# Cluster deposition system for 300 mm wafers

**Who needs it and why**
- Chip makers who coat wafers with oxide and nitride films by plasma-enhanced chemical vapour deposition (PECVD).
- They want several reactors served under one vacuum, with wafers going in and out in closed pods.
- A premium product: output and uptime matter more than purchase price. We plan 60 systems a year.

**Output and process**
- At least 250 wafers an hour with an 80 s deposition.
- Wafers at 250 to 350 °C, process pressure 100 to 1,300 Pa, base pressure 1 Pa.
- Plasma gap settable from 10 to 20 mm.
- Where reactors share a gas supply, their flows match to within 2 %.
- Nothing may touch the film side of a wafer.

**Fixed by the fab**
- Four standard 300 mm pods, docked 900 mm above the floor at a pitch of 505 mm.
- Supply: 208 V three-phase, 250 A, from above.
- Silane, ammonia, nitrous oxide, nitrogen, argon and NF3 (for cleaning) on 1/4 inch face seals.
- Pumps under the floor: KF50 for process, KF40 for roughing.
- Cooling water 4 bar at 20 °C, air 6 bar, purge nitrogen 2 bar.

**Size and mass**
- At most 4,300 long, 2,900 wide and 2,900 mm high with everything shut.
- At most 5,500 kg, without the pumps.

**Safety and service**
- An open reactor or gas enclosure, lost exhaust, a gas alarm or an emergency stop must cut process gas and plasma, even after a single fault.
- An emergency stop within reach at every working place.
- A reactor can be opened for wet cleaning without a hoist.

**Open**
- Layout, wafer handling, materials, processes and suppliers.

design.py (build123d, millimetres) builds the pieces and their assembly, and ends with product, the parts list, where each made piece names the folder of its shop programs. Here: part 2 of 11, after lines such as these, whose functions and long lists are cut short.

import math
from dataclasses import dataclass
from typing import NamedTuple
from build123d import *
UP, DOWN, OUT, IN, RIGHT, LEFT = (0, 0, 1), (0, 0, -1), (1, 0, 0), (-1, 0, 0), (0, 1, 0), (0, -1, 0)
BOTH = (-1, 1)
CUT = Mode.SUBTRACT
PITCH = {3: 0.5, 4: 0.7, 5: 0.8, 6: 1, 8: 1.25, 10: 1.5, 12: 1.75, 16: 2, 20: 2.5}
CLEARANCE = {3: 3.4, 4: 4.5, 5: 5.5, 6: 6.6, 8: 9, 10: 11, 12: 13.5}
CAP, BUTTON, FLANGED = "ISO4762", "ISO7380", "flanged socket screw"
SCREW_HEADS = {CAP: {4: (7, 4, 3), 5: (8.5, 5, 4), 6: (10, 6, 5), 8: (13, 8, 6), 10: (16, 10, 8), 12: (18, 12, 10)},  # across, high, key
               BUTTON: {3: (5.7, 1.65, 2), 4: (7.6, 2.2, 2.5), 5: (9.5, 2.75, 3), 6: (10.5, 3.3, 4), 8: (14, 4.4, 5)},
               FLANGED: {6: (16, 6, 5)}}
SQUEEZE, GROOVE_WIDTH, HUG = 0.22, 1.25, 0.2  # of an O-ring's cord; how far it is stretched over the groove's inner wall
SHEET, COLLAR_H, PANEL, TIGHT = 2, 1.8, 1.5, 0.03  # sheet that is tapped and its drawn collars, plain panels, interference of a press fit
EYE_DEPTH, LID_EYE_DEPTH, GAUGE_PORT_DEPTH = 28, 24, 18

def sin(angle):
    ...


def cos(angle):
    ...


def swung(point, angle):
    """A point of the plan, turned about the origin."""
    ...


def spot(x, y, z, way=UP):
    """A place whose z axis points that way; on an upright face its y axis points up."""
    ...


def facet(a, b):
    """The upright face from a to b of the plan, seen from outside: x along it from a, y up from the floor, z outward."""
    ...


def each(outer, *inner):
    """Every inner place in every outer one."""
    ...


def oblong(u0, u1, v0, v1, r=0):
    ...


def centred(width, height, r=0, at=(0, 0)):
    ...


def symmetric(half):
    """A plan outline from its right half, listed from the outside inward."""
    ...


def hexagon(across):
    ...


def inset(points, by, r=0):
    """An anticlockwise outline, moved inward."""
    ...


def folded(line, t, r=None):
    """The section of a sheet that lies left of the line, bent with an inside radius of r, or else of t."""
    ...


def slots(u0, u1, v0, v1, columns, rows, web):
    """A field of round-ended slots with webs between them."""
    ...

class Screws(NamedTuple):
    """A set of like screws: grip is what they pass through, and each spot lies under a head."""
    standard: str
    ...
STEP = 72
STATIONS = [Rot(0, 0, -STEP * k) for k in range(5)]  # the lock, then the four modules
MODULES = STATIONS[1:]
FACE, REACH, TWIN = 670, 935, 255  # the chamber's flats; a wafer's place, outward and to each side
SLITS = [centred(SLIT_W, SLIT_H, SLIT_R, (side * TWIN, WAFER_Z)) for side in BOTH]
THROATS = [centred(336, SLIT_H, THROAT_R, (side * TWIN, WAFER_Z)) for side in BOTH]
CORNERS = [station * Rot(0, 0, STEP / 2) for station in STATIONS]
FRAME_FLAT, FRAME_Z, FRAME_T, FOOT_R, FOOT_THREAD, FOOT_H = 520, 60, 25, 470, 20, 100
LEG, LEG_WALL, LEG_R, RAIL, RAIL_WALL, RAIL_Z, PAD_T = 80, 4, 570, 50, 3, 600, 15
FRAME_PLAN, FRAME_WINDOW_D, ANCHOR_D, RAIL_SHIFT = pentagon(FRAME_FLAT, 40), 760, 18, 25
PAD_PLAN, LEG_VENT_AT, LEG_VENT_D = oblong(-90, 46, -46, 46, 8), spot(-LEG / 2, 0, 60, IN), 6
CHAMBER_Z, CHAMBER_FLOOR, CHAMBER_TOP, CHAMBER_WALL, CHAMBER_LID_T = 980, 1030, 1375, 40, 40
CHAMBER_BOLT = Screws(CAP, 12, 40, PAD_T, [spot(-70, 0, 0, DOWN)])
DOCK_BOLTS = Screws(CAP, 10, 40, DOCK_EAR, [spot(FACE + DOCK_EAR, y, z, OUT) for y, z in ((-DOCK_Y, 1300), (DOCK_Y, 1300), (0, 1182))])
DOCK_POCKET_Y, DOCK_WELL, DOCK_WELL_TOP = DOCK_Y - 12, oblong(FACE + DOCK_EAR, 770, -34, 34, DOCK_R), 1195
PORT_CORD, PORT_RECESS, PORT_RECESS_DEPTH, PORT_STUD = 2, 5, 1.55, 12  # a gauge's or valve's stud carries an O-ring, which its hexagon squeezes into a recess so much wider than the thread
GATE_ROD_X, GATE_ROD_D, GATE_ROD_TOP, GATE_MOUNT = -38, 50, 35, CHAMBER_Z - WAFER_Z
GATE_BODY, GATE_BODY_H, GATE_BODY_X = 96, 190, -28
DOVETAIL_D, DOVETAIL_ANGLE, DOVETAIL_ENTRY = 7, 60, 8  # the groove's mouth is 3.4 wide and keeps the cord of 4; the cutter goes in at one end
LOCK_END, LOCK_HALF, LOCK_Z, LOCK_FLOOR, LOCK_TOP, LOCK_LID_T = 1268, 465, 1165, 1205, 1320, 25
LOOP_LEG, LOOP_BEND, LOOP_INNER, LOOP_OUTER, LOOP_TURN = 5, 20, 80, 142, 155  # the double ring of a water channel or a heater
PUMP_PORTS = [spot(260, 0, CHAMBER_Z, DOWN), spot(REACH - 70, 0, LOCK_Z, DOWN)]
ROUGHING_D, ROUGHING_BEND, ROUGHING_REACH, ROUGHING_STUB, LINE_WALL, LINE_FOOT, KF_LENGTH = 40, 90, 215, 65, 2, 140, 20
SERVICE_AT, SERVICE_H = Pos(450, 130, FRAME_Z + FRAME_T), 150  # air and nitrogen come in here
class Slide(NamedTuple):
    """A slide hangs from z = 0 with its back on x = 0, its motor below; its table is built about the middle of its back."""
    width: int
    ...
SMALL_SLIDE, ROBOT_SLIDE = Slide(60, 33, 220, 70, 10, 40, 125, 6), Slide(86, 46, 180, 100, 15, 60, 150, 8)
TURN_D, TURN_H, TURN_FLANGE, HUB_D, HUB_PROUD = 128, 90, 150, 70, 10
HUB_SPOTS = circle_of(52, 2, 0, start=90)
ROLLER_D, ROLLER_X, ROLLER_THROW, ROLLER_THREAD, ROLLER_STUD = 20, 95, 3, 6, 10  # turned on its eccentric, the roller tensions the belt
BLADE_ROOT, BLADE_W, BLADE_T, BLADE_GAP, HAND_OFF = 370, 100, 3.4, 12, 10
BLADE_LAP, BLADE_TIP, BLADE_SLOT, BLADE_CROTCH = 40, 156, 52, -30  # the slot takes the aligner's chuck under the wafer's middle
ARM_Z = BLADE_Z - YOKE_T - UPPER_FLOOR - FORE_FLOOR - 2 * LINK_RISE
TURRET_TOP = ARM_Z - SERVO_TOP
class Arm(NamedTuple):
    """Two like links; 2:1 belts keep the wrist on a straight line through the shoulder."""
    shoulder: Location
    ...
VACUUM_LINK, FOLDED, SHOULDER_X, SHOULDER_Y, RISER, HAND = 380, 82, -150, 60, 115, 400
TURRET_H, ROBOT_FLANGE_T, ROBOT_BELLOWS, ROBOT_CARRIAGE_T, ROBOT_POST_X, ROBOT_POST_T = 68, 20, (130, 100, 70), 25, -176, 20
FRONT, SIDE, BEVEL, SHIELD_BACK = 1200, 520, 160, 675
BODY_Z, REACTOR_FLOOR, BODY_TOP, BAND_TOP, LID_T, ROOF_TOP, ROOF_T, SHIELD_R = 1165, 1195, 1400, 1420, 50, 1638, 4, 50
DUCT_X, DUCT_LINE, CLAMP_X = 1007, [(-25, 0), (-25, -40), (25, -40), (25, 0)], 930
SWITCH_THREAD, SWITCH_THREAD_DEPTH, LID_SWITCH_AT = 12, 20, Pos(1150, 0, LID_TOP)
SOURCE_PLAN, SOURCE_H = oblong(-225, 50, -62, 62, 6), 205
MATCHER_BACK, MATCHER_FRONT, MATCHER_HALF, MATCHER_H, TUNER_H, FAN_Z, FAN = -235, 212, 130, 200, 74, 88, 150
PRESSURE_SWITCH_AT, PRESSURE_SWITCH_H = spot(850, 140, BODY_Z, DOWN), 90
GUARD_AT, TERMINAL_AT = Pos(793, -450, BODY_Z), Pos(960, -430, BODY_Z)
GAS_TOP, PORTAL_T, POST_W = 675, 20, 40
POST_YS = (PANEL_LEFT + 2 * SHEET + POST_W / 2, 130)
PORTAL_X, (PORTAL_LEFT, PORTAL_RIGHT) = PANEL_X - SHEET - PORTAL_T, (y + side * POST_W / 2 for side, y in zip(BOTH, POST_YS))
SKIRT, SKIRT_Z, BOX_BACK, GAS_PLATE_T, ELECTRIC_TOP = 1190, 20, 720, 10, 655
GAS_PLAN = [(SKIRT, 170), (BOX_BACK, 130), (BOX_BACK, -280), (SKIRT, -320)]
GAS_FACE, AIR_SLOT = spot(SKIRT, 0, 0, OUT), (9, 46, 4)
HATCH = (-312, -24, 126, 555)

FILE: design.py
HATCH_SCREWS = Screws(BUTTON, 4, 6, PANEL, [spot(u, v, SHEET + PANEL) for u in (HATCH[0] + 17, HATCH[1] - 17) for v in (HATCH[2] + 17, HATCH[3] - 17)])
GAS_RETURN = 90  # the front's flanges, which the shell is welded to
GAS_SEAMS = [tuple(Vector(GAS_PLAN[a]) + (Vector(GAS_PLAN[b]) - Vector(GAS_PLAN[a])).normalized() * GAS_RETURN)[:2] for a, b in ((0, 1), (3, 2))]
GAS_SWITCH_AT, GAS_SWITCH_REACH = spot(-267, 480, -SHEET, DOWN), 2 * SHEET - 0.5  # it senses the hatch through the door, so taking off either trips it
HOSE_D, HOSE_HOLES = 10, [(1080, -280), (1102, -280)]  # each gas hose has a close hole of its own in the roof
PILOT_THREAD, PILOT_PORTS = 5, [(960 + 16 * k, -280) for k in range(6)]  # tapped through the roof, for a push-in fitting on either side
GAS_PANEL_AT, WATER_AT = spot(BOX_BACK + SHEET, -75, 370, OUT), spot(BOX_BACK, -75, 370, IN)  # on either side of the back wall
GAS_PITCH, GAS_AXIS, GAS_TUBE, GAS_BORE, GAS_INLET, GAS_OUTLET = 40, 22, 6.35, 4.6, -250, 210
GAS_LINES = [(k - 2.5) * GAS_PITCH for k in range(6)]  # silane, ammonia, nitrous oxide, nitrogen; argon, NF3
GAS_INLETS = [spot(u, GAS_INLET, GAS_AXIS, RIGHT) for u in GAS_LINES]
NUT_THREAD, NUT_PITCH, NUT_DEPTH = 14.29, 1.411, 12.7  # 9/16-18
HEADER_AT, HEADER_SIZE, HEADER_END, HEADER_STUB = GAS_PANEL_AT * Pos(0, GAS_OUTLET, GAS_AXIS) * Rot(-90, 0, 0), 20, 120, 8
HEADER_OUTLETS, OUTLET_TUBE = [spot(side * (HEADER_END + HEADER_STUB), 0, HEADER_STUB + HEADER_SIZE / 2, (side, 0, 0)) for side in BOTH], 9.53
HEADER_BORE, HEADER_LENGTHS = 6, [HEADER_END + HEADER_STUB + last + 4 for last in (GAS_LINES[3], -GAS_LINES[4])]  # four process gases mix to the left, two cleaning gases to the right
WATER_BAR, MAIN_D, MAIN_LENGTH, MAIN_THREAD, BRANCH_D, BRANCH_DEPTH = (300, 70, 40), 14, 270, 20, 8, 10
WATER_MAINS = [spot(WATER_BAR[0] / 2, side * 20, 16, OUT) for side in BOTH]  # supply below, return above
WATER_WAYS = [[spot(u, side * 20, WATER_BAR[2]) for side in BOTH] for u in (-105, -55, 55, 105, 0)]  # right generator, body, plasma source, left generator, lifts
STICK_SCREW = Screws(BUTTON, 6, 25, 10 + SHEET, [spot(k * GAS_PITCH, 0, 10) for k in (-2, 2)])
ELECTRIC_PLAN = [(SKIRT, 176), (SKIRT, 330), (1055, 819), swung((1105, -319), STEP), swung((BOX_BACK, -286), STEP), (BOX_BACK, 136)]
BREAKER_FACE, COVER_FACE, LAMP_FACE = spot(SKIRT, 262, 0, OUT), facet(*ELECTRIC_PLAN[1:3]), facet(*ELECTRIC_PLAN[2:4])
BREAKER_ZS, METER_Z, KNOB_Z = range(120, 520, 28), 594, 548
BREAKER_SCREWS = Screws(BUTTON, 4, 10, SHEET, [spot(0, 98, 0), spot(49, 611, 0)])
BOX_COVER, BOX_SLOTS = (12, 412, 28, 632), [centred(*AIR_SLOT, (470, v)) for v in (105, 390)]
BOX_OPENING = oblong(BOX_COVER[0] + 28, BOX_COVER[1] - 30, 85, 624, 10)
BOX_FLOOR_VENTS, BOX_BACK_VENTS = slots(1175, 1235, -120, 100, 1, 10, 10), slots(40, 470, 340, 500, 5, 8, 12)
BOX_COVER_SCREWS = Screws(BUTTON, 5, 8, PANEL, [spot(u, v, PANEL) for u in (BOX_COVER[0] + 14, BOX_COVER[1] - 16) for v in (44, 612)])
KEY_SWITCH_AT, LAMPS = Pos(66, 559, PANEL), [Pos(200, 600), Pos(200, 545)]
LAMP_FACE_HOLES = each([LAMP_FACE], Pos(240, 632), Pos(267, 632), Pos(290, 34), Pos(340, 34))
# The front end stands before two faces of the lock's box, so its breakers and cover are in the third
LOCK_BREAKER_FACE, LOCK_COVER, LOCK_OPENING = LAMP_FACE * Pos(362, 0), (6, 296, 28, 650), oblong(16, 284, 85, 624, 10)
LOCK_COVER_SCREWS = BOX_COVER_SCREWS._replace(spots=[spot(u, v, PANEL) for u in (50, 250) for v in (44, 638)])
BREAKER_FACES, COVER_FACES = [LOCK_BREAKER_FACE, *each(MODULES, BREAKER_FACE)], [LAMP_FACE, *each(MODULES, COVER_FACE)]
BOX_HANDLE = ([(-62, 0, 0), (-62, 0, 28), (62, 0, 28), (62, 0, 0)], 8, 0, 12)  # its corners, diameter, wall and bend
CASTOR_H, CASTOR_THREAD, ELECTRIC_FLOOR_T, CORNER = 70, 10, 5, Rot(0, 0, STEP / 2)
CASTORS = each([CORNER], Pos(1050, -420, CASTOR_H), Pos(1110, 230, CASTOR_H), Pos(770, -60, CASTOR_H))
BAY_YS = (-235, -85, 95)
BAYS = each([CORNER], *[Pos(965, y, CASTOR_H + ELECTRIC_FLOOR_T) for y in BAY_YS])
RACK_H, ROBOT_RACK_H, ROBOT_BAYS = 430, 330, [(0, 0), (1, 1)]  # box and bay of each robot controller
BOX_BACK_FACE = facet(*ELECTRIC_PLAN[4:])
TRUNK_HOLE, TRUNK_HOLE_D = BOX_BACK_FACE * Pos(80, 585), 110  # the feeder's plug passes it beside the hoses and links
BOX_EARTH_AT = BOX_BACK_FACE * spot(170, 600, -SHEET, DOWN)  # inside the back, welded on before the coat and masked
LUG_AT, LUG_W, LUG_H = CORNER * spot(LEG_R + LEG / 2, 0, ELECTRIC_TOP, OUT), 50, 40  # the top's lug lies on a leg of the frame
LUG_SCREW = Screws(BUTTON, 8, 12, SHEET, [spot(0, 24, SHEET)])
BOARD_W, BOARD_H, BOARD_T, BOARD_R, BOARD_GAP, BOARD_EDGE = 160, 100, 1.6, 2, 8, 2.5  # Eurocard
BOARD_AT, BOARD_LEADS = spot(190 + BOARD_GAP, 0, 285, OUT), [(-42, 42), (42, 42), (46, -40), (-22, -40)]
BOARD_SCREW = Screws(BUTTON, 3, 8, BOARD_T, [spot(0, BOARD_H / 2 - 5, BOARD_T)])
BAY_SCREW = Screws(CAP, 8, 16, ELECTRIC_FLOOR_T, [spot(0, 0, -ELECTRIC_FLOOR_T, DOWN)])

# ---------------------------------------------------------------- front end
REAR_WALL, PORT_WALL, HALF_LENGTH, REAR_HALF, BEVEL_X = 1240, 2070, 1182, 540, 1490
FLOOR_T, SEAM_Z, DECK_T, TOP_Z, CORNER_T, CORNER_LEG, PORT_WALL_T, MARGIN = 20, 1528, 6, 2580, 4, 52, 6, 14
FRONT_PLAN = [(REAR_WALL, -REAR_HALF), (BEVEL_X, -HALF_LENGTH), (PORT_WALL, -HALF_LENGTH), (PORT_WALL, HALF_LENGTH), (BEVEL_X, HALF_LENGTH), (REAR_WALL, REAR_HALF)]
WALLS = [facet(a, b) for a, b in zip(FRONT_PLAN, FRONT_PLAN[1:] + FRONT_PLAN[:1])]  # bevel, end, ports, end, bevel, rear
WIDTHS = [math.dist(a, b) for a, b in zip(FRONT_PLAN, FRONT_PLAN[1:] + FRONT_PLAN[:1])]
LOWER, UPPER, WALL_THREAD = (SKIRT_Z, SEAM_Z - 2), (SEAM_Z + 2, TOP_Z), 5
WALL_SCREW_EDGE, WALL_SCREW_END = 34, 70
SCREWED_PANELS = [(1, LOWER), (2, UPPER)]  # these come off, for the robot and for the filters; the others are stitch-welded to the posts
WALL_FLANGE, FLANGE_END, DECK_Z, FRONT_ROOF_Z = 20, 64, LOWER[1] - 2, TOP_Z - 2  # the panels' upper flanges hook over deck and roof
PORT_FLANGE_END = 532  # the wide panel over the ports has its flanges in the middle, between its screws
FRONT_FEET = [Pos(x, side * y) for x, y in ((1330, 560), (1990, 1100)) for side in BOTH]
DOOR_LEFT, DOOR_WINDOW, DOOR_VENT, DOOR_LATCH_AT, DOOR_SWING = 116, (265, 537, 785, 1360), (232, 538, 115, 170), Pos(173, 883), 100
BEVEL_INTAKE, BEVEL_WINDOW, NAME_PLATE = (130, 616, 1946, 2130), (130, 616, 1734, 1906), (60, 385, 2235, 2345)
END_WINDOW, END_VENT, END_PULLS = (142, 413, 786, 1364), (90, 440, 120, 180), [Pos(u, 648) for u in (160, 395)]
END_INTAKE, END_UPPER_WINDOW = (62, 462, 1946, 2130), (88, 446, 1734, 1900)
PULL_W, PULL_H, PANE_T, PANE_LAP, PULL_PLATE = 96, 140, 4, 8, centred(150, 232, 6)
DOOR_SLOTS, INTAKE_SLOT, INTAKE_PITCH = slots(*DOOR_VENT, 8, 1, 18), (34, 3), (40, 8)
END_SLOTS = slots(*END_VENT, 14, 1, 17) + slots(80, 136, 1418, 1486, 1, 2, 52)
FINGER_HOLES = [centred(24, 24, 12, (u, 2478)) for u in (610, 72)]
FLOOR_VENTS = slots(1780, 1980, -1000, 1000, 1, 25, 30) + slots(1380, 1560, -600, 600, 1, 15, 30)  # the clean air's way out
ROOF_VENTS, PORT_OPENING, PORT_OPENING_Z = slots(1560, 1960, -1000, 1000, 2, 30, 36), (400, 900, 10), 810
DOOR_HINGES = [Pos(WIDTHS[0] - 26, v, 7) * Rot(-90, 0, 0) for v in (260, 1290)]
PORT_PITCH, PORT_Z, PORT_FACE, DOCK_STROKE, DOOR_PULL, DOOR_DROP = 505, 900, -166, 70, 45, 370  # load port
PORT_BACK, POD_DOOR_W, POD_DOOR_H, POD_DOOR_Z = PORT_FACE - 20, 365, 307, 166.5
PORT_PLANE = PORT_WALL - PANEL + PORT_WALL_T
PORTS = [Pos(PORT_PLANE - PORT_BACK, (k - 1.5) * PORT_PITCH, PORT_Z) for k in range(4)]
PORT_PINS = [(-80, -115), (-80, 115), (120, 0)]
POD_DOOR_PINS = [spot(PORT_FACE, side * 70, POD_DOOR_Z + side * 105, OUT) for side in BOTH]
POD_DOOR_KEYS = [spot(PORT_FACE, side * 129, POD_DOOR_Z, OUT) for side in BOTH]
PORT_SCREWS = Screws(CAP, 8, 30, 20, [spot(PORT_FACE, side * 215, -40 + side * 480, OUT) for side in BOTH])
PORT_STOP_AT = spot(PORT_PLANE, 12, 1450, OUT)  # under the operator panel
DOOR_STOP_AT, CABINET_STOP_AT = WALLS[0] * Pos(79, 1400), spot(769, -REAR_HALF, 2116, LEFT)  # on the service door's jamb; on the power cabinet's near side, over an opening
STOP_PLATE, STOP_PLATE_T = centred(44, 64, 6), 8  # welded behind thin sheet, it takes a stop button's thread
GUARD_DEPTH, GUARD_Z, GUARD_TOP = 280, 795, 1695
GUARDS = [Pos(PORT_PLANE, side * HALF_LENGTH, (GUARD_Z + GUARD_TOP) / 2) * Rot(90 + side * 90, 0, 0) for side in BOTH]
GUARD_SCREWS = Screws(BUTTON, 5, 8, SHEET, [spot(SHEET, 68, side * 260, OUT) for side in BOTH])
FILTERS, FILTER_SIZE = [Pos(1765, side * 545, DECK_Z) for side in BOTH], (500, 1040)
SCREEN_AT, SCREEN_SIZE, SCREEN_DEPTH = Pos(HALF_LENGTH, 1720), (360, 280), 40
FILTER_SCREWS = Screws(CAP, 6, 20, DECK_T, [spot(side * 238, side * 300, -DECK_T, DOWN) for side in BOTH])
LOOM_Y, LOOM_Z, LOOM_SLOT = -40, 650, centred(220, 64, 18)  # where the cables pass the rear wall
LOOM_AT = Pos(REAR_HALF - LOOM_Y, LOOM_Z)
ALIGNER_AT = Pos(1670, 1000, 1190)
ALIGNER_SCREWS = Screws(CAP, 6, 16, 6, [spot(side * 30, 130, -6, DOWN) for side in BOTH])


def wall_screws(k, span):
    return Screws(BUTTON, WALL_THREAD, 8, PANEL, [spot(u, v, 0) for u in (WALL_SCREW_EDGE, WIDTHS[k] - WALL_SCREW_EDGE) for v in (span[0] + WALL_SCREW_END, span[1] - WALL_SCREW_END)])


# ---------------------------------------------------------------- power cabinet over the lock
CABINET_X, CABINET_TOP, CABINET_KNEE, CABINET_Z, HOOD_X, HOOD_W, HOOD_TOP = 665, 2432, 2080, 1850, 1025, 410, 2610
CABINET_LINE = [(REAR_WALL, CABINET_TOP), (CABINET_X, CABINET_TOP), (CABINET_X, CABINET_KNEE), (975, CABINET_Z), (REAR_WALL, CABINET_Z)]
CABINET_FACE, CABINET_BACK = spot(CABINET_X, 0, 0, IN), spot(REAR_WALL, 0, 0, IN)
CABINET_DOOR, CABINET_DOOR_LAP = (-20, 525, 2092, 2420), 14
CABINET_VENTS = slots(-320, -90, 2110, 2237, 3, 10, 8) + slots(-200, -90, 2303, 2386, 1, 7, 8)
CABINET_SIDE_OPENINGS = [*slots(815, 932, 1990, 2050, 1, 6, 4), centred(36, 44, 6, (769, 2116)), centred(26, 26, 13, (1060, 2056))]
CABINET_HINGES = [Pos(CABINET_DOOR[0] - 2, v, PANEL + 7) * Rot(-90, 0, 0) * Rot(0, 180, 0) for v in (2150, 2362)]
CABINET_LATCH_AT, ISOLATOR_AT, CABINET_DOOR_HOLES = Pos(455, 2185, PANEL), Pos(220, 2280, PANEL), [(470, 2315), (470, 2360)]
CABINET_BOLTS = Screws(CAP, 8, 12, CORNER_T + PANEL, [spot(side * (REAR_HALF - WALL_SCREW_EDGE), v, CORNER_T) for side in BOTH for v in (2130, 2380)])
SWITCHGEAR = [Pos(u, 2255, CORNER_T) for u in (100, 250, 400, -130)]
SWITCHGEAR_SIZES = [(150, 150, 100, 6), (105, 165, 90, 3), (120, 200, 180, 3), (90, 130, 125, 3)]  # distribution block, breaker, contactor, control supply: width, height, depth, poles
SUPPLY_AT, GLAND_D, HOOD_SLOT = (HOOD_X + 110, HOOD_W / 2 - REAR_HALF), 75, centred(100, 10, 5, (-260, 125))
SUPPLY_D, SUPPLY_OPENING = 53.5, oblong(1045, 1228, -480, -170, 20)  # under the hood, where the supply's cores fan out
EARTH_STUDS = [Pos(-20, 2255, CORNER_T), spot(60, 2256, 0, DOWN)]  # on the back and inside the door
ISOLATOR_SCREW = Screws(BUTTON, 4, 8, PANEL, [spot(60, 0, -PANEL, DOWN)])
SWITCHGEAR_SCREW = Screws(BUTTON, 5, 8, 5, [spot(0, 115, 5)])

# ---------------------------------------------------------------- front robot
TRACK, FRONT_SLIDE = Slide(135, 70, 1780, 200, 25, 60, 150, 8, 16), Slide(86, 46, 470, 100, 15, 60, 120, 8)  # the track's screw runs at 1,200 rpm, and would whirl at 1,750
TRACK_X, TRACK_Y, FRONT_LINK, FRONT_FOLDED, FRONT_HAND, FRONT_STROKE = 1670, -TWIN, 200, 130, 420, 330
ROLLERS = {VACUUM_LINK: Pos(ROLLER_X, 42), FRONT_LINK: Pos(ROLLER_X, 32)}
FRONT_TURRET_H, MAST_T, MAST_X, FOOT_PLATE_T = 100, 20, -105, 15
TRACK_BED, TRACK_SCREW_PITCH = 15, 200  # the track's seat is milled into the floor after welding, so far above its underside; the track is laid against its rear wall
TRACK_SEAT = oblong(TRACK_X - TRACK.width / 2, TRACK_X + TRACK.width / 2 + 3, -TRACK.length / 2 - 25, TRACK.length / 2 + 200, 20)
TRACK_SCREWS = TRACK.back_screws(TRACK_BED)._replace(spots=[spot(-TRACK_BED, side * (TRACK.width / 2 - 12), k * TRACK_SCREW_PITCH - TRACK.length / 2, IN) for k in range(-4, 5) for side in BOTH])
TRACK_AT, TRACK_TABLE_AT = (Plane((TRACK_X, y, FRAME_Z + TRACK_BED), x_dir=UP, z_dir=LEFT).location for y in (-TRACK.length / 2, TRACK_Y))
FRONT_AXIS = Pos(TRACK_X, TRACK_Y, 0) * Rot(0, 0, -90)
FRONT_FOOT_AT = FRONT_AXIS * Pos(0, 0, FRAME_Z + TRACK_BED + TRACK.depth)
FRONT_TURN_AT = FRONT_AXIS * Pos(0, 0, TURRET_TOP - FRONT_TURRET_H - HUB_PROUD)
FRONT_SLIDE_AT, FRONT_TABLE_AT = (FRONT_AXIS * Pos(MAST_X - FRONT_SLIDE.depth, 0, z) for z in (786, 706))
FRONT_ARM = Arm(Pos(TRACK_X, TRACK_Y, ARM_Z) * Rot(0, 0, 180), FRONT_LINK, FRONT_FOLDED)
FRONT_TURRET_SCREWS = Screws(CAP, 8, 50, 38, each([Pos(0, 0, 38 - FRONT_TURRET_H) * Rot(0, 0, 90)], *HUB_SPOTS))
CHAIN_X, CHAIN_D, CHAIN_R, FINGER_HALF = 1572, 24, 100, 14  # a closed clean-room energy chain runs in a trough beside the track, and ends on a finger of the column
CHAIN_Z, CHAIN_END = FRAME_Z + FLOOR_T + PANEL + CHAIN_D / 2, FRONT_SLIDE_AT.position.Y + MAST_T
CHAIN_START, CHAIN_STRAIGHT = CHAIN_END - TRACK_Y, 860  # it is fixed at the middle of the travel; its straight runs together are 100 more than half the stroke
CHAIN_BEND = (CHAIN_START + CHAIN_END + CHAIN_STRAIGHT) / 2
CHAIN_AT, CHAIN_WALL, CHAIN_LUGS, CHAIN_LUG, CHAIN_CATCH = Pos(CHAIN_X, 0, CHAIN_Z), 1.5, Plane.YZ.location * Pos(CHAIN_START + 20, 0), centred(30, 2), 0.8
TROUGH_AT, TROUGH_HALF, TROUGH_LENGTH = Pos(CHAIN_X, 580, FRAME_Z + FLOOR_T), 26, 900
TROUGH_LINE = [(-TROUGH_HALF, 30), (-TROUGH_HALF, 0), (TROUGH_HALF, 0), (TROUGH_HALF, 30)]
MAST_W, TURRET_NECK_H, COLUMN_FOOT_PLAN = 120, 15, oblong(MAST_X - FRONT_SLIDE.depth - MAST_T - 10, 100, -70, 70, 8)
LEAD_WELL, LEAD_WELL_D, LEAD_WELL_H, LEAD_WAY = (0, 12), 32, 24, (0, 22)  # the arm motor's lead comes up through the turn drive's bore and passes the pulley's seat
FRONT_HAND_PLAN = symmetric([(FRONT_HAND - BLADE_ROOT + BLADE_LAP, 32, 6), (-32, 32, 30)])


# ---------------------------------------------------------------- sockets and terminals, each in its unit's own axes
PLUGS = {"M8": (11, 11, 30), "M12": (15, 15, 40), "M12 power": (18, 18, 46), "M17": (21, 21, 52), "M23": (28, 28, 64), "LC": (6, 9, 34), "heavy-duty": (73, 43, 60),  # wide, thick, long
         "D-sub 15": (39, 15, 34), "D-sub 37": (70, 15, 34), "D-sub 50": (86, 15, 34), "ring": (0, 0, 11), "screw": (0, 0, 2)}
SOCKET_RISE, SOCKET_ROOT, ELBOW = 4, 3, 0.6  # an angled plug's cable leaves at this share of its length


class Socket(NamedTuple):
    """The plug comes out of the mouth along z and its pins run along x; an angled plug's cable leaves along y."""
    by: str
    mouth: Location
    angled: bool = False
    rise: float = 0

    def size(self):
        return PLUGS.get(self.by) or PLUGS.get(self.by.rpartition(" ")[0], (0, 0, 0))

    def swivelled(self, angle):
        return self._replace(mouth=self.mouth * Rot(0, 0, angle))


def socket(by, at, out, leaves=None, row=None, rise=SOCKET_RISE):
    row = Vector(leaves).cross(Vector(out)) if leaves else row
    foot = Plane(at, x_dir=row, z_dir=out).location if row else spot(*at, out)
    return Socket(by, foot * Pos(0, 0, rise), bool(leaves), rise)


def terminal(by, at, out, row=None):
    return socket(by, at, out, row=row, rise=0)


def motor_socket(slide, side, leaves=None):
    """On that side of a slide's motor."""
    half = slide.motor / 2
    return socket("M17 8", Vector(half, 0, 20 - slide.length - slide.motor_length) + Vector(side) * half, side, leaves)


LIFT_SOCKET, ROBOT_LIFT_SOCKET, FRONT_LIFT_SOCKET = motor_socket(SMALL_SLIDE, LEFT), motor_socket(ROBOT_SLIDE, RIGHT), motor_socket(FRONT_SLIDE, OUT, LEFT)
TRACK_SOCKET, TURN_SOCKET = socket("M17 8", (TRACK.motor / 2, 0, -TRACK.length - 35 - TRACK.motor_length), DOWN, RIGHT), socket("M17 8", (32, -32, -TURN_H), DOWN)
HUB_TUBE, HUB_SOCKET_Z, HUB_CUPS = (23.6, 21.6), -TURN_H - 8, 6  # a turn drive's hub carries a tube through its bore, with a socket for the arms' leads at its end
SERVO_FLAT = 30  # an arm motor's lead lies along a flat as the motor goes into its pocket
REED_SOCKET, VACUUM_GAUGE_SOCKET = socket("M8 4", (GATE_BODY_X, 0, GATE_MOUNT - GATE_BODY_H), DOWN, LEFT), socket("M12 4", (0, 0, 100), UP)
JACK_SOCKET, THROTTLE_SOCKET, OPEN_SOCKET = socket("M12 power 4", (70, 38, 42), RIGHT), socket("M12 4", (0, -130, -95), DOWN), socket("M12 4", (0, -35, 230), LEFT)
PROCESS_GAUGE_SOCKET, PRESSURE_SOCKET = socket("M12 4", (0, 0, 300), UP, LEFT), socket("M12 4", (0, 0, PRESSURE_SWITCH_H), UP)
EXTRACT_SOCKET, STOP_STUD = socket("M12 4", (30, 0, 28), OUT, RIGHT), 32  # the stop button's stud reaches through the portal and ends in its socket
TERMINAL_SOCKET, TERMINAL_AIR = socket("D-sub 37", (-15, 30, -235), RIGHT, DOWN), spot(-60, 0, -215, IN)
TERMINAL_INPUTS = [socket("M8 4", (-60, y, z), IN) for z in (-270, -245) for y in (-2, 18)]
STICK_SOCKETS = [socket("M12 4", (GAS_LINES[k], 110, 150), UP) for k in (1, 4)]  # three flow controllers share a bus lead
RF_PLUG_D, RF_PLUG_L = 32, 40  # the coaxial cables' 7-16 plugs are drawn on their jacks
MATCHER_JACK, MATCHER_SOCKET = spot(MATCHER_BACK, 0, MATCHER_H - 20, IN), socket("M12 8", (MATCHER_BACK, 0, 145), IN, RIGHT)
MATCHER_EARTH = spot(MATCHER_BACK, -112, 50, IN)
SOURCE_BACK, SOURCE_FRONT, SOURCE_HALF = SOURCE_PLAN[0][0], *SOURCE_PLAN[2][:2]
SOURCE_SOCKETS = [socket(by, (SOURCE_BACK, y, z), IN, leaves, rise=1)  # all but flush, since the shield's roof goes over them
                  for by, y, z, leaves in (("M23 6", -20, 175, RIGHT), ("M17 12", 20, 140, RIGHT), ("LC", -20, 115, None))]
SOURCE_INPUTS = [socket("M12 4", (SOURCE_FRONT, 0, 30), OUT), *[socket("LC", (-195, side * SOURCE_HALF, 25), (0, side, 0)) for side in BOTH]]  # under the shield: lid switch, thermometers
FEEDER_SOCKET, RACK_OUTLET = (socket("heavy-duty 4", (0, v, -70), DOWN) for v in (575, 500))
BAY_OUTLETS, STRIP_EARTH = [socket("M23 6", (u, 430, -70), DOWN) for u in (25, -25)], terminal("screw", (0, 385, -70), DOWN)
GENERATOR_ELBOW = spot(-150, 0, RACK_H + RF_PLUG_L, RIGHT)
GENERATOR_MAINS, GENERATOR_MATCHER = socket("M23 6", (30, 0, RACK_H), UP, LEFT), socket("M12 8", (-108, 0, RACK_H), UP, RIGHT)
ROBOT_MAINS, ROBOT_AXES = socket("M23 6", (30, 0, ROBOT_RACK_H), UP), [socket("M17 8", (x, y, ROBOT_RACK_H), UP) for x in (-70, -30) for y in (-22, 22)]
UNIT_CONTROL = socket("M12 8", (190, -45, 228), OUT, UP)
HOOD_PINS = (42, 32, 75)  # modular inserts, for drives, heaters and signals
RACK_MAINS, *RACK_HOODS = [socket(f"heavy-duty {pins}", (x, -50, RACK_H), UP, LEFT) for x, pins in zip((-80, -3, 75, 152), (4, *HOOD_PINS))]
RACK_LID = [socket(by, (x, 45, RACK_H), UP, leaves) for by, x, leaves in (("M23 6", 165, LEFT), ("M17 12", 125, LEFT), ("LC", 90, None))]
RACK_EARTH, RACK_FAB = spot(55, 60, RACK_H), socket("M12 4", (-115, 74, RACK_H), UP, IN)
RACK_LINKS = [socket("D-sub 15", (-115, y, RACK_H), UP, IN) for y in (-4, 40)]  # to the next rack, from the last
RACK_CONTROL, RACK_BOARD = socket("D-sub 37", (190, 0, 412), OUT), socket("D-sub 50", (190, 0, 368), OUT)
FILTER_SOCKETS = [socket("M12 power 4", (-220, side * 25, 270), IN, (0, side, 0)) for side in BOTH]  # on to the next, in
PORT_SOCKETS, PORT_AIR = [socket("M12 4", (PORT_BACK, side * 165, -490), IN, (0, side, 0)) for side in BOTH], [spot(PORT_BACK, side * 150, -525, IN) for side in BOTH]  # in, on to the next
STOP_SOCKET, DEVICE_SOCKET, LATCH_SOCKET = socket("M12 4", (0, 0, -STOP_STUD), DOWN, LEFT, rise=0), *[socket("M8 4", (0, 0, -neck), DOWN, way, rise=0) for neck, way in ((25, IN), (16, LEFT))]
SERVICE_OUTLETS, BOARD_PLUG_H = [Pos(x, -y, SERVICE_H + 10) for y in (14, 30) for x in (-15, 0, 15)], 20
ALIGNER_SOCKET, SCREEN_SOCKET = socket("M12 4", (-45, 110, 20), IN), socket("M12 4", (0, 100, -SCREEN_DEPTH), DOWN)

# ---------------------------------------------------------------- tie points and the ways through sheets
def seat(x, y, z, along, face=UP):
    """Where a bundle lies on a face: its x axis runs along the bundle, and its z axis points off the face."""
    return Plane((x, y, z), x_dir=along, z_dir=face).location


TIE, WIDE_TIE, TIE_EDGE = (6, 16), (10, 30), 7  # diameter and pitch of a tie's two holes; from a single hole to the edge
BAR_W, BAR_T, BAR_H, BULKHEAD_PLAY = 8, 3, 12, 1.5  # the lacing bars of bought units
MATCHER_BAR, MATCHER_SIDE_BARS = seat(MATCHER_BACK - BAR_H, 0, 98, RIGHT, IN), [seat(-135, side * (MATCHER_HALF + BAR_H), 180, OUT, (0, side, 0)) for side in BOTH]
UNIT_BAR, GENERATOR_BAR, RACK_BAR = seat(190 + BAR_H, 28, 310, RIGHT, OUT), seat(-65, 0, RACK_H + BAR_H, RIGHT), seat(0, 40, RACK_H + BAR_H, RIGHT)
# A module, in its station's frame. Drives, heaters, signals and air each keep to a lane across the gas box's roof, tied to rims that overhang the box, which is not pierced for them.
LANES, HOOD_Y, HOOD_CUT = (900, 980, 1060, 1125), 330, centred(73, 21, 2)
ROOF_RIMS = [oblong(865, 1160, -350, 218, 6), oblong(668, 800, -270, 120, 6)]
LEFT_RIM, ROOF_MIDDLE, RIGHT_RIM = ([seat(x, y, GAS_TOP, RIGHT) for x in LANES] for y in (-332, -10, 200))
REAR_RIM = [seat(x, y, GAS_TOP, RIGHT) for x, y in ((706, -180), (706, 60), (684, -240))]  # the right gate's lines twice; the terminal's air
ROOF_BULKHEADS = [socket(by, (x, y, 0), UP, RIGHT, rise=0) for by, x, y in (("M12 8", 1030, -160), ("M12 4", 1010, -120))]  # flow controllers, door switch
PORTAL_TIES = [seat(PORTAL_X, POST_YS[1], z, UP, IN) for z in (1040, 820)]
PORTAL_BASES = [*[seat(PORTAL_X, POST_YS[0], z, UP, IN) for z in (960, 800)], *[seat(PORTAL_X, y, BODY_Z - POST_W / 2, RIGHT, IN) for y in (-120, 40)]]
GUARD_TIES = [seat(x, GUARD_AT.position.Y + SHEET, z, OUT, RIGHT) for x, z in ((850, 815), (735, 760), (750, 900))]  # the gates' lines twice; the terminal's air
CONDUIT_BORE, CONDUIT_D, SLEEVE_LUG_W, SLEEVE_LUG_L, SLEEVE_LUG_ANGLE, SLEEVE_LUG_Y = 29, 38.7, 50, 50, 65, SIDE + 6
SLEEVE_LUGS = [Pos(CLAMP_X, side * SLEEVE_LUG_Y, ROOF_TOP - ROOF_T) * Rot(-side * SLEEVE_LUG_ANGLE, 0, 0) * seat(0, side * 30, ROOF_T, RIGHT) for side in BOTH]
# An electric box, in its corner's frame
SLEEVE_WELLS, SLEEVE_WELL_D = [(845, 15), (1155, -10)], 56  # for the left and the right sleeve of the modules beside it, whose loops hang outward and inward and so keep apart
ENTRY_BOSS, ENTRY_H, ENTRY_BEND, ENTRY_COLLAR, ENTRY_WALL, ENTRY_BARB = 64, 13, 62, 24, 3, 0.6  # an elbow for each, bent as the coaxial cable allows
ENTRY_ELBOWS = [Pos(*well) * Rot(0, 0, angle) for well, angle in zip(SLEEVE_WELLS, (STEP / 2, 188))]
CEILING = ELECTRIC_TOP - SHEET
LOOM_TIES = [seat(x, -150, CEILING, RIGHT, DOWN) for x in (965, 1040, 1112)]
SLEEVE_TIE = seat(1000, -55, CEILING, (6, 1, 0), DOWN)
BACK_TIE = seat(860, 90, CEILING, (2, -1, 0), DOWN)  # the vacuum robot's leads
FEEDER_TIES = [CORNER.inverse() * facet(a, b) * seat(u, 585, -SHEET, OUT, DOWN) for a, b, u in ((*ELECTRIC_PLAN[4:], 385), (ELECTRIC_PLAN[5], ELECTRIC_PLAN[0], 100))]
# The rest, in the product's frame. The feeders come down a riser beside the lock, and a tray under the lock leads to the frame and to the front end.
TRAY_T, TRAY_TOP, TRAY_LEFT, TRAY_RIGHT, TRAY_END, RAIL_X = 3, RAIL_Z + RAIL / 2, -150, 125, 1180, LEG_R * cos(STEP / 2) + RAIL_SHIFT
TRAY_LANES, TRAY_EXITS = [seat(x, 50, TRAY_TOP, RIGHT) for x in LANES[:3]], [seat(TRAY_END - 30, y, TRAY_TOP, OUT) for y in (-65, -20, -110)]  # front robot, front end, lock door
TRAY_TIES = [seat(x, y, TRAY_TOP, along) for x, y, along in ((930, -120, RIGHT), (790, -115, OUT), (1020, -120, RIGHT), (740, -30, OUT))]
TRAY_AIR = [seat(700, TRAY_LEFT, RAIL_Z, OUT, LEFT), *[seat(x, y, TRAY_TOP - TRAY_T, OUT, DOWN) for x, y in ((660, 90), (1110, 20))]]
RAIL_TIES, RAIL_AIR = [seat(RAIL_X, y, TRAY_TOP, RIGHT) for y in (100, -100)], [seat(RAIL_X - RAIL / 2, y, RAIL_Z, RIGHT, IN) for y in (20, -170)]
LINK_BASES = [seat(LEG_R - LEG / 2, 0, 555, RIGHT, IN), *[seat(RAIL_X + 14, y, RAIL_Z - RAIL / 2, RIGHT, DOWN) for y in (150, -130)]]  # on a leg, in its corner's frame; under a rail
ROBOT_BASES, FAB_BASES = [seat(LEG_R - LEG / 2, 0, 520, RIGHT, IN), seat(RAIL_X - 14, 70, RAIL_Z - RAIL / 2, RIGHT, DOWN)], [seat(LEG_R + 20, LEG / 2, z, UP, RIGHT) for z in (400, 200)]
POST_BASES, BEVEL_BASES = [seat(660, v, -PANEL - CORNER_T, RIGHT, DOWN) for v in (730, 1050, 1330)], [seat(u, 1205, -PANEL, OUT, DOWN) for u in (200, 480)]  # in the far bevel's frame
DOOR_TIE, DOOR_BASES = seat(537, 420, -32, RIGHT, DOWN), [seat(u, 735, -PANEL - CORNER_T, OUT, DOWN) for u in (450, 260)]
NEAR_BASES, SHELL_BASES = [seat(29, v, -PANEL - CORNER_T, RIGHT, DOWN) for v in (1250, 850, 450)], [seat(1090, y, CABINET_Z + SHEET, RIGHT) for y in (-330, 0, 330)]  # for the doors' stop buttons
UNDER_DECK = [seat(x, y, DECK_Z - DECK_T, along, DOWN) for x, y, along in ((1390, 330, (1, -2, 0)), (1620, 10, OUT), (1900, 10, OUT))]  # out of the arm's reach
DECK_BASE, FILTER_BASES = seat(1370, 330, DECK_Z, (1, -2, 0)), [seat(-235, -300, 240, RIGHT), seat(-250, -480, 160, UP, IN), seat(-40, -500, 240, OUT)]
CABINET_BASES = [seat(REAR_WALL - CORNER_T, y, z, RIGHT, IN) for y, z in ((-310, 2405), (-110, 2405), (55, 2405), (380, 2380), (330, 2110))]
SHELL_TIES, CABINET_DOOR_BASE = [seat(x, 50, CABINET_TOP - SHEET, OUT, DOWN) for x in (800, 1000)], seat(CABINET_X, -280, 2160, RIGHT, OUT)
STUD_SADDLE = seat(0, 0, 22 + BAR_H, OUT)
PIPE_TIE, UNDER_LOCK = seat(PUMP_PORTS[1].position.X - ROUGHING_D / 2, -ROUGHING_REACH, 950, UP, IN), [seat(790, y, LOCK_Z, RIGHT, DOWN) for y in (-120, 170)]  # the pedestals' hoses
TRUNK_BOX_TIE, TRUNK_TRAY_TIE = seat(790, 330, ELECTRIC_TOP, (7, 8, 0)), seat(565, 60, TRAY_TOP, (2, 3, 0))
RISER_PLAN, RISER_FOOT = oblong(1090, REAR_WALL - 2, LOCK_HALF + 1, REAR_HALF - SHEET), 800
RISER_TIES, RISER_SIGNAL_TIES = ([seat(x, RISER_PLAN[0][1] + SHEET, z, UP, RIGHT) for z in (1750, 1450, 1150, 850)] for x in (1180, 1115))
CABINET_TIES = [seat(REAR_WALL - CORNER_T, y, 2000, RIGHT, IN) for y in (150, 320)]
POST_TIES = [seat(ROBOT_POST_X - ROBOT_POST_T, side * 43, 690, RIGHT, IN) for side in BOTH]
WALL_TIES = [seat(REAR_WALL + PANEL, y, z, along, OUT) for y, z, along in ((-55, 400, UP), (-10, 400, UP), (190, 590, RIGHT), (420, 590, RIGHT), (60, 740, RIGHT), (330, 740, RIGHT))]
TRACK_TIES, PORT_TIES = ([seat(x, y, FRAME_Z + FLOOR_T, along) for x, y, along in some] for some in (
    ((1420, -41, OUT), (1505, 287, RIGHT), (1505, 640, RIGHT), (1505, 980, RIGHT)),
    ((1285, -200, RIGHT), (1285, -470, RIGHT), (1360, -720, (2, -5, 0)), (1520, -980, (1, -1, 0)), (1740, -1050, OUT), (1930, -1050, OUT))))
DECK_BULKHEADS = [socket(by, (x, y, DECK_Z), UP, rise=0) for by, x, y in (("M12 power 4", 1315, 630), ("M12 4", 1300, 590))]  # fan filters, operator panel
COLUMN_Y, WING_X, WING_Z = FRONT_SLIDE_AT.position.Y, 1465, 700
CHAIN_TIE, FINGER_TIE = seat(CHAIN_X, CHAIN_START - 20, CHAIN_Z - CHAIN_D / 2, RIGHT), seat(CHAIN_X, COLUMN_Y + MAST_T / 2, CHAIN_Z + 2 * CHAIN_R + CHAIN_D / 2, RIGHT, DOWN)
CHAIN_LENGTH = round(2 * CHAIN_BEND - CHAIN_TIE.position.Y - FINGER_TIE.position.Y + math.pi * (CHAIN_R + 4))
COLUMN_TIE, WING_TIES = seat(TRACK_X - MAST_W / 2, COLUMN_Y + MAST_T / 2, 520, UP, IN), [seat(x, COLUMN_Y, WING_Z, UP, LEFT) for x in (1590, 1482, 1518)]  # up; down to turn motor and arm


# ---------------------------------------------------------------- features that many pieces share

def outline(points):
    """A face from corners (u, v), or (u, v, radius) where the corner is round."""
    corners, runs = [Vector(*p[:2]) for p in points], []
    for k, point in enumerate(points):
        here = corners[k]
        back, ahead = (corners[k - 1] - here).normalized(), (corners[(k + 1) % len(points)] - here).normalized()
        radius, half = point[2] if len(point) > 2 else 0, back.get_angle(ahead) / 2
        reach = radius * cos(half) / sin(half)
        runs.append([here + back * reach, here + (back + ahead).normalized() * (radius / sin(half) - radius), here + ahead * reach] if radius else [here])
    edges = []
    for before, run in zip(runs[-1:] + runs, runs):
        if (run[0] - before[-1]).length > 1e-6:
            edges.append(Edge.make_line(before[-1], run[0]))
        if len(run) > 1:
            edges.append(Edge.make_three_point_arc(*run))
    return Face(Wire(edges))


def prism(points, start, end, plane=Plane.XY, mode=Mode.ADD):
    """Sketches the outline on the plane and extrudes it from start to end."""
    with BuildSketch(plane.offset(start), mode=Mode.PRIVATE) as sketch:
        add(outline(points))
    extrude(sketch.sketch, end - start, dir=plane.z_dir, mode=mode)


def profile(points, y0, y1, mode=Mode.ADD):
    """An outline of (x, z), extruded along y."""
    prism(points, -y1, -y0, Plane.XZ, mode)


def block(x0, x1, y0, y1, z0, z1, r=0, mode=Mode.ADD):
    prism(oblong(*sorted((x0, x1)), *sorted((y0, y1)), r), z0, z1, mode=mode)


def rounds(d, start, end, *places, mode=Mode.ADD):
    """A cylinder from start to end along the z axis of each place, or of the origin."""
    with Locations(*places or [(0, 0)]), Locations((0, 0, (start + end) / 2)):
        Cylinder(d / 2, end - start, mode=mode)


def bore(d, start, end, *places):
    rounds(d, start, end, *places, mode=CUT)


def lead_in(d, *places):
    """A chamfer of 1 at the mouth of a hole under each place."""
    with Locations(*places), Locations((0, 0, -0.5)):
        Cone(d / 2, d / 2 + 1, 1, mode=CUT)


def turned(points, mode=Mode.ADD):
    """An outline of (radius, z), revolved about z."""
    with BuildSketch(Plane.XZ, mode=Mode.PRIVATE) as sketch:
        add(outline(points))
    revolve(sketch.sketch, Axis.Z, mode=mode)


def punch(outlines, place=Location(), depth=4):
    """Openings through a sheet whose outer face lies in the place's xy plane."""
    extrude([place * outline(points) for points in outlines], depth, dir=-Plane(place).z_dir, mode=CUT)


def pipe(points, d, wall, radius):
    """A tube, or a rod if wall is 0, bent through the points."""
    with BuildLine(mode=Mode.PRIVATE) as path:
        corners, start = [Vector(p) for p in points], Vector(points[0])
        for before, here, after in zip(corners, corners[1:], corners[2:]):
            back, ahead = (before - here).normalized(), (after - here).normalized()
            reach = radius / math.tan(math.radians(back.get_angle(ahead) / 2))
            Line(start, here + back * reach)
            start = here + ahead * reach
            TangentArc(here + back * reach, start, tangent=-back)
        Line(start, corners[-1])
    with BuildSketch(Plane(corners[0], z_dir=corners[1] - corners[0]), mode=Mode.PRIVATE) as section:
        Circle(d / 2)
        if wall:
            Circle(d / 2 - wall, mode=CUT)
    sweep(section.sketch, Wire(path.edges()))


def collars(screws):
    """Tapped collars, drawn out of the back of a sheet."""
    rounds(screws.d + SHEET, -screws.grip - SHEET - COLLAR_H, -screws.grip, *screws.spots)
    tap(screws)


def collar_reliefs(screws):
    """Notches in a floor's edge, through which the collars of its wall pass as that is lowered over it."""
    for place in screws.spots:
        prism(centred(3 * screws.d, 4 * ELECTRIC_TOP), -screws.grip - SHEET - 2 * COLLAR_H, 0, Plane(place), CUT)


def clear(screws, sunk=0):
    """Clearance holes, counterbored by sunk above the heads' seats."""
    bore(CLEARANCE[screws.d], -screws.grip, 0, *screws.spots)
    if sunk:
        bore(SCREW_HEADS[screws.standard][screws.d][0] + 1, 0, sunk, *screws.spots)


def thread_end(screws):
    return screws.length + 3 * PITCH[screws.d]


def tap(*sets):
    for screws in sets:
        bore(screws.d, -thread_end(screws), -screws.grip, *screws.spots)


def groove(seal, *places):
    """The face groove for an O-ring (bore, cord) under each place."""
    d, cord = seal
    with BuildSketch(*[Plane(p) for p in places], mode=Mode.PRIVATE) as sketch:
        Circle(d / 2 + HUG + cord * GROOVE_WIDTH)
        Circle(d / 2 + HUG, mode=CUT)
    extrude(sketch.sketch, -cord * (1 - SQUEEZE), mode=CUT)


def track_groove(seal, *places):
    """The face groove for a cord (middle line, cord) under each place."""
    line, cord = seal
    edges = [outline(inset(line, by, line[0][2] - by)).outer_wire() for by in (cord / 2 - HUG - cord * GROOVE_WIDTH, cord / 2 - HUG)]
    add([place * Solid.extrude(Face(edges[0], edges[1:]), (0, 0, -cord * (1 - SQUEEZE))) for place in places], mode=CUT)


def dovetail_entry(seal):
    return seal[0][1][0], 0


def dovetail_groove(seal, place):
    """The undercut groove that keeps a cord (middle line, cord) in an upright face."""
    path, depth = outline(seal[0]).outer_wire(), seal[1] * (1 - SQUEEZE)
    mouth = DOVETAIL_D / 2 - depth * cos(DOVETAIL_ANGLE) / sin(DOVETAIL_ANGLE)
    with BuildSketch(Plane(path @ 0, x_dir=UP, z_dir=path % 0), mode=Mode.PRIVATE) as section:
        add(outline(symmetric([(0, mouth), (-depth, DOVETAIL_D / 2)])))
    add(place * sweep(section.sketch, path, mode=Mode.PRIVATE), mode=CUT)
    bore(DOVETAIL_ENTRY, -depth, 0, place * Pos(*dovetail_entry(seal)))


def seated(seal, *places):
    """Where a seal lies in the groove under each place."""
    return each(places, Pos(0, 0, -seal[1] * (1 - SQUEEZE) / 2))


def o_ring(seal):
    with BuildPart() as ring:
        Torus(sum(seal) / 2, seal[1] / 2)
    return ring.part


def cord_ring(seal):
    path = outline(seal[0]).outer_wire()
    with BuildPart() as ring:
        with BuildSketch(Plane(path @ 0, x_dir=UP, z_dir=path % 0)):
            Circle(seal[1] / 2)
        sweep(path=path)
    return ring.part


def sleeve(outer, inner, length):
    with BuildPart() as tube:
        rounds(outer, 0, length)
        bore(inner, 0, length)
    return tube.part


def square_tube(size, wall, start, end, plane=Plane.XY):
    prism(centred(size, size, 2 * wall), start, end, plane)
    prism(centred(size - 2 * wall, size - 2 * wall, wall), start, end, plane, CUT)


def skimmed_angle(angle, t, x, z, width):
    """A length of rolled angle whose outer faces are milled down to legs t thick; from its heel, they point out and down."""
    reach, drop = (leg - angle[2] + t for leg in angle[:2])
    profile([(x, z - drop), (x + t, z - drop), (x + t, z - t), (x + reach, z - t), (x + reach, z), (x, z)], -width / 2, width / 2)


def double_ring(start, z):
    """The middle line that leaves the axis, runs half round the inner ring, turns onto the outer one, and comes back likewise."""
    bend = Vector(math.sqrt((LOOP_INNER - LOOP_BEND) ** 2 - (LOOP_LEG + LOOP_BEND) ** 2), LOOP_LEG + LOOP_BEND)
    with BuildLine(Plane.XY.offset(z), mode=Mode.PRIVATE) as line:
        for side in BOTH:
            run = Line((start, side * LOOP_LEG), (bend.X, side * LOOP_LEG))
            for radius, angle in ((LOOP_INNER, bend.get_angle(Vector(OUT))), (LOOP_INNER, LOOP_TURN), (LOOP_OUTER, LOOP_TURN), (LOOP_OUTER, 0)):
                run = TangentArc(run @ 1, swung((radius, 0), side * angle), tangent=run % 1)
    return Wire(line.edges())


def kf_section(outside, recess, tube):
    """A KF weld flange: its outside from the weld end to the face, and its inside back again."""
    r = tube / 2
    return ([(r, -KF_LENGTH), (r, -3 - (outside / 2 - r) * sin(15) / cos(15)), (outside / 2, -3), (outside / 2, 0)],
            [(recess / 2, 0), (recess / 2, -2.5), (r - LINE_WALL, -2.5), (r - LINE_WALL, -KF_LENGTH)])


def kf_flange(outside, recess, tube):
    with BuildPart() as flange:
        turned(sum(kf_section(outside, recess, tube), []))
    return flange.part


def grommet(hole, sheet):
    r = hole / 2
    with BuildPart() as ring:
        turned([(r - 5, 1), (r - 3, 3), (r + 3, 3), (r + 5, 0), (r, 0), (r, -sheet), (r + 1.5, -sheet), (r - 1, -sheet - 4), (r - 5, -sheet - 4)])
    return ring.part


def edge_guard(slot, sheet):
    """A rubber channel round an opening in a sheet whose face lies in z = 0."""
    around = lambda by: inset(slot, by, slot[0][2] - by)
    with BuildPart() as guard:
        prism(around(-5), 0, 2)
        prism(slot, -sheet, 0)
        prism(around(-1), -sheet - 3, -sheet)
        prism(around(4), -sheet - 3, 2, mode=CUT)
    return guard.part


def barrel_switch(reach):
    """A threaded sensor; its lock nut bears on z = 0 and its face lies at the reach below."""
    with BuildPart() as switch:
        rounds(SWITCH_THREAD, -reach, 60 - reach)
        prism(hexagon(17), 0, 4)
        rounds(10, 60 - reach, 72 - reach)
    return switch.part


def snap_neck(length, sheet):
    """The neck of a panel device, with a barb behind the sheet."""
    turned([(0, -length), (9.5, -length), (9.5, -sheet - 6), (10.5, -sheet), (10, -sheet), (10, 0), (0, 0)])
    bore(16, -length, -1)
    rounds(PLUGS["M8"][0], -length, 0)  # its contact block ends in a socket


def sockets(*some):
    for one in some:
        wide, thick, _ = one.size()
        if wide == thick:
            rounds(wide, -one.rise - SOCKET_ROOT, 0, one.mouth)
        else:
            prism(centred(wide, thick, 2), -one.rise - SOCKET_ROOT, 0, Plane(one.mouth))


def lacing_bar(place, length):
    prism(centred(length, BAR_W), -BAR_H, 0, Plane(place))
    prism(centred(length - 2 * BAR_W, BAR_W), -BAR_H, -BAR_T, Plane(place), CUT)


def tie_holes(place, t, *seats, size=TIE):
    """A pair of holes at each seat, through a piece that is t thick and stands at the place."""
    bore(size[0], -t, 0, *each(each([place.inverse()], *seats), *[Pos(0, side * size[1] / 2) for side in BOTH]))


def edge_holes(place, width, *seats):
    """A tie's hole across an edge of that width, under each seat."""
    bore(TIE[0], -width / 2, width / 2, *each(each([place.inverse()], *seats), spot(0, 0, -TIE_EDGE, RIGHT)))


def earth_post(place):
    """An M6 stud, with room for a ring terminal under its nut."""
    rounds(6, 0, 12, place)
    prism(hexagon(10), 3, 8, Plane(place))


def bulkhead_holes(t, *some):
    for one in some:
        bore(one.size()[0] + BULKHEAD_PLAY, -t, 0, one.mouth)


def make_screw(screws):
    across, high, key = SCREW_HEADS[screws.standard][screws.d]
    r, end = screws.d / 2, -screws.length
    crown = {CAP: [(across / 2, 0.9 * high), (0.45 * across, high)],
             BUTTON: [(across / 2, 0.2 * high), (0.38 * across, 0.72 * high), (0.65 * key, high)],
             FLANGED: [(across / 2, 0.2 * high), (key, 0.35 * high), (key, high)]}[screws.standard]
    with BuildPart() as screw:
        turned([(0, end), (0.8 * r, end), (r, end + 0.2 * r), (r, 0), (across / 2, 0), *crown, (0, high)])
        prism(hexagon(key), 0.45 * high, high, mode=CUT)
    return screw.part


# ---------------------------------------------------------------- frame and handling chamber

def make_levelling_foot():
    with BuildPart() as foot:
        turned([(0, 0), (35, 0), (35, 6), (16, 12), (0, 12)])
        prism(hexagon(24), 12, 18)
        rounds(FOOT_THREAD, 18, FOOT_H)
    return foot.part


def make_frame_plate():
    with BuildPart() as plate:
        prism(FRAME_PLAN, 0, FRAME_T)
        bore(FRAME_WINDOW_D, 0, FRAME_T)
        bore(FOOT_THREAD, 0, FRAME_T, *each(CORNERS, Pos(FOOT_R, 0)), tuple(SERVICE_AT.position)[:2])
        bore(ANCHOR_D, 0, FRAME_T, *each(STATIONS, Pos(FOOT_R, 0)))
    return plate.part


def make_frame_leg():
    with BuildPart() as leg:
        square_tube(LEG, LEG_WALL, 0, CHAMBER_Z - PAD_T - FRAME_Z - FRAME_T)
        bore(LEG_VENT_D, -LEG_WALL, 0, LEG_VENT_AT)
        tap(LUG_SCREW.on(LUG_AT).within(CORNER * Pos(LEG_R, 0, FRAME_Z + FRAME_T)))
    return leg.part


def make_frame_rail():
    reach = lambda x: ((LEG_R * cos(STEP / 2) + x) * sin(STEP / 2) - LEG / 2) / cos(STEP / 2)
    with BuildPart() as rail:
        square_tube(RAIL, RAIL_WALL, -LEG_R, LEG_R, Plane.XZ)
        prism(symmetric([(RAIL, reach(RAIL_SHIFT + RAIL)), (-RAIL, reach(RAIL_SHIFT - RAIL))]), -RAIL, RAIL, mode=Mode.INTERSECT)
    return rail.part


def make_lock_tray():
    with BuildPart() as tray:
        prism(folded([(TRAY_RIGHT, RAIL_Z - RAIL / 2), (TRAY_RIGHT, TRAY_TOP), (TRAY_LEFT, TRAY_TOP), (TRAY_LEFT, RAIL_Z - RAIL / 2)], TRAY_T), RAIL_X + RAIL / 2, TRAY_END, Plane.YZ)
        tie_holes(Pos(), TRAY_T, *TRAY_LANES, *TRAY_EXITS, *TRAY_TIES, *TRAY_AIR)
        tie_holes(Pos(), TRAY_T, TRUNK_TRAY_TIE, size=WIDE_TIE)
        punch([centred(20, 16, 3, (RAIL_X + RAIL / 2, one.position.Y)) for one in (RAIL_TIES[1], RAIL_AIR[0])], Pos(0, 0, TRAY_TOP), TRAY_T)  # ties go round the rail here
    return tray.part


def make_frame_pad():
    with BuildPart() as pad:
        prism(PAD_PLAN, 0, PAD_T)
        clear(CHAMBER_BOLT)
    return pad.part


def slits(x0, x1, place=Location()):
    for slit in SLITS:
        prism(slit, x0, x1, Plane(place * Plane.YZ.location), CUT)


def throats(x0, x1):
    for throat in THROATS:
        prism(throat, x0, x1, Plane.YZ, CUT)


def side_pockets(pocket, floor):
    for side in BOTH:
        profile(pocket, *sorted((side * floor, side * SIDE)), CUT)


def docking_ears(pocket):
    side_pockets(pocket, DOCK_POCKET_Y)
    prism(DOCK_WELL, BODY_Z, DOCK_WELL_TOP, mode=CUT)
    clear(DOCK_BOLTS)


def sealed_ports(d, *places):
    bore(d, -GAUGE_PORT_DEPTH, 0, *places)
    bore(d + PORT_RECESS, -PORT_RECESS_DEPTH, 0, *places)


def sealed_stud(d):
    """The stud of a gauge, switch or valve, with its O-ring as squeezed."""
    rounds(d, -PORT_STUD, 0)
    turned([(0, 0), (0, -PORT_RECESS_DEPTH), *[(d / 2 + 1.1 * PORT_CORD, z, PORT_CORD / 3) for z in (-PORT_RECESS_DEPTH, 0)]])
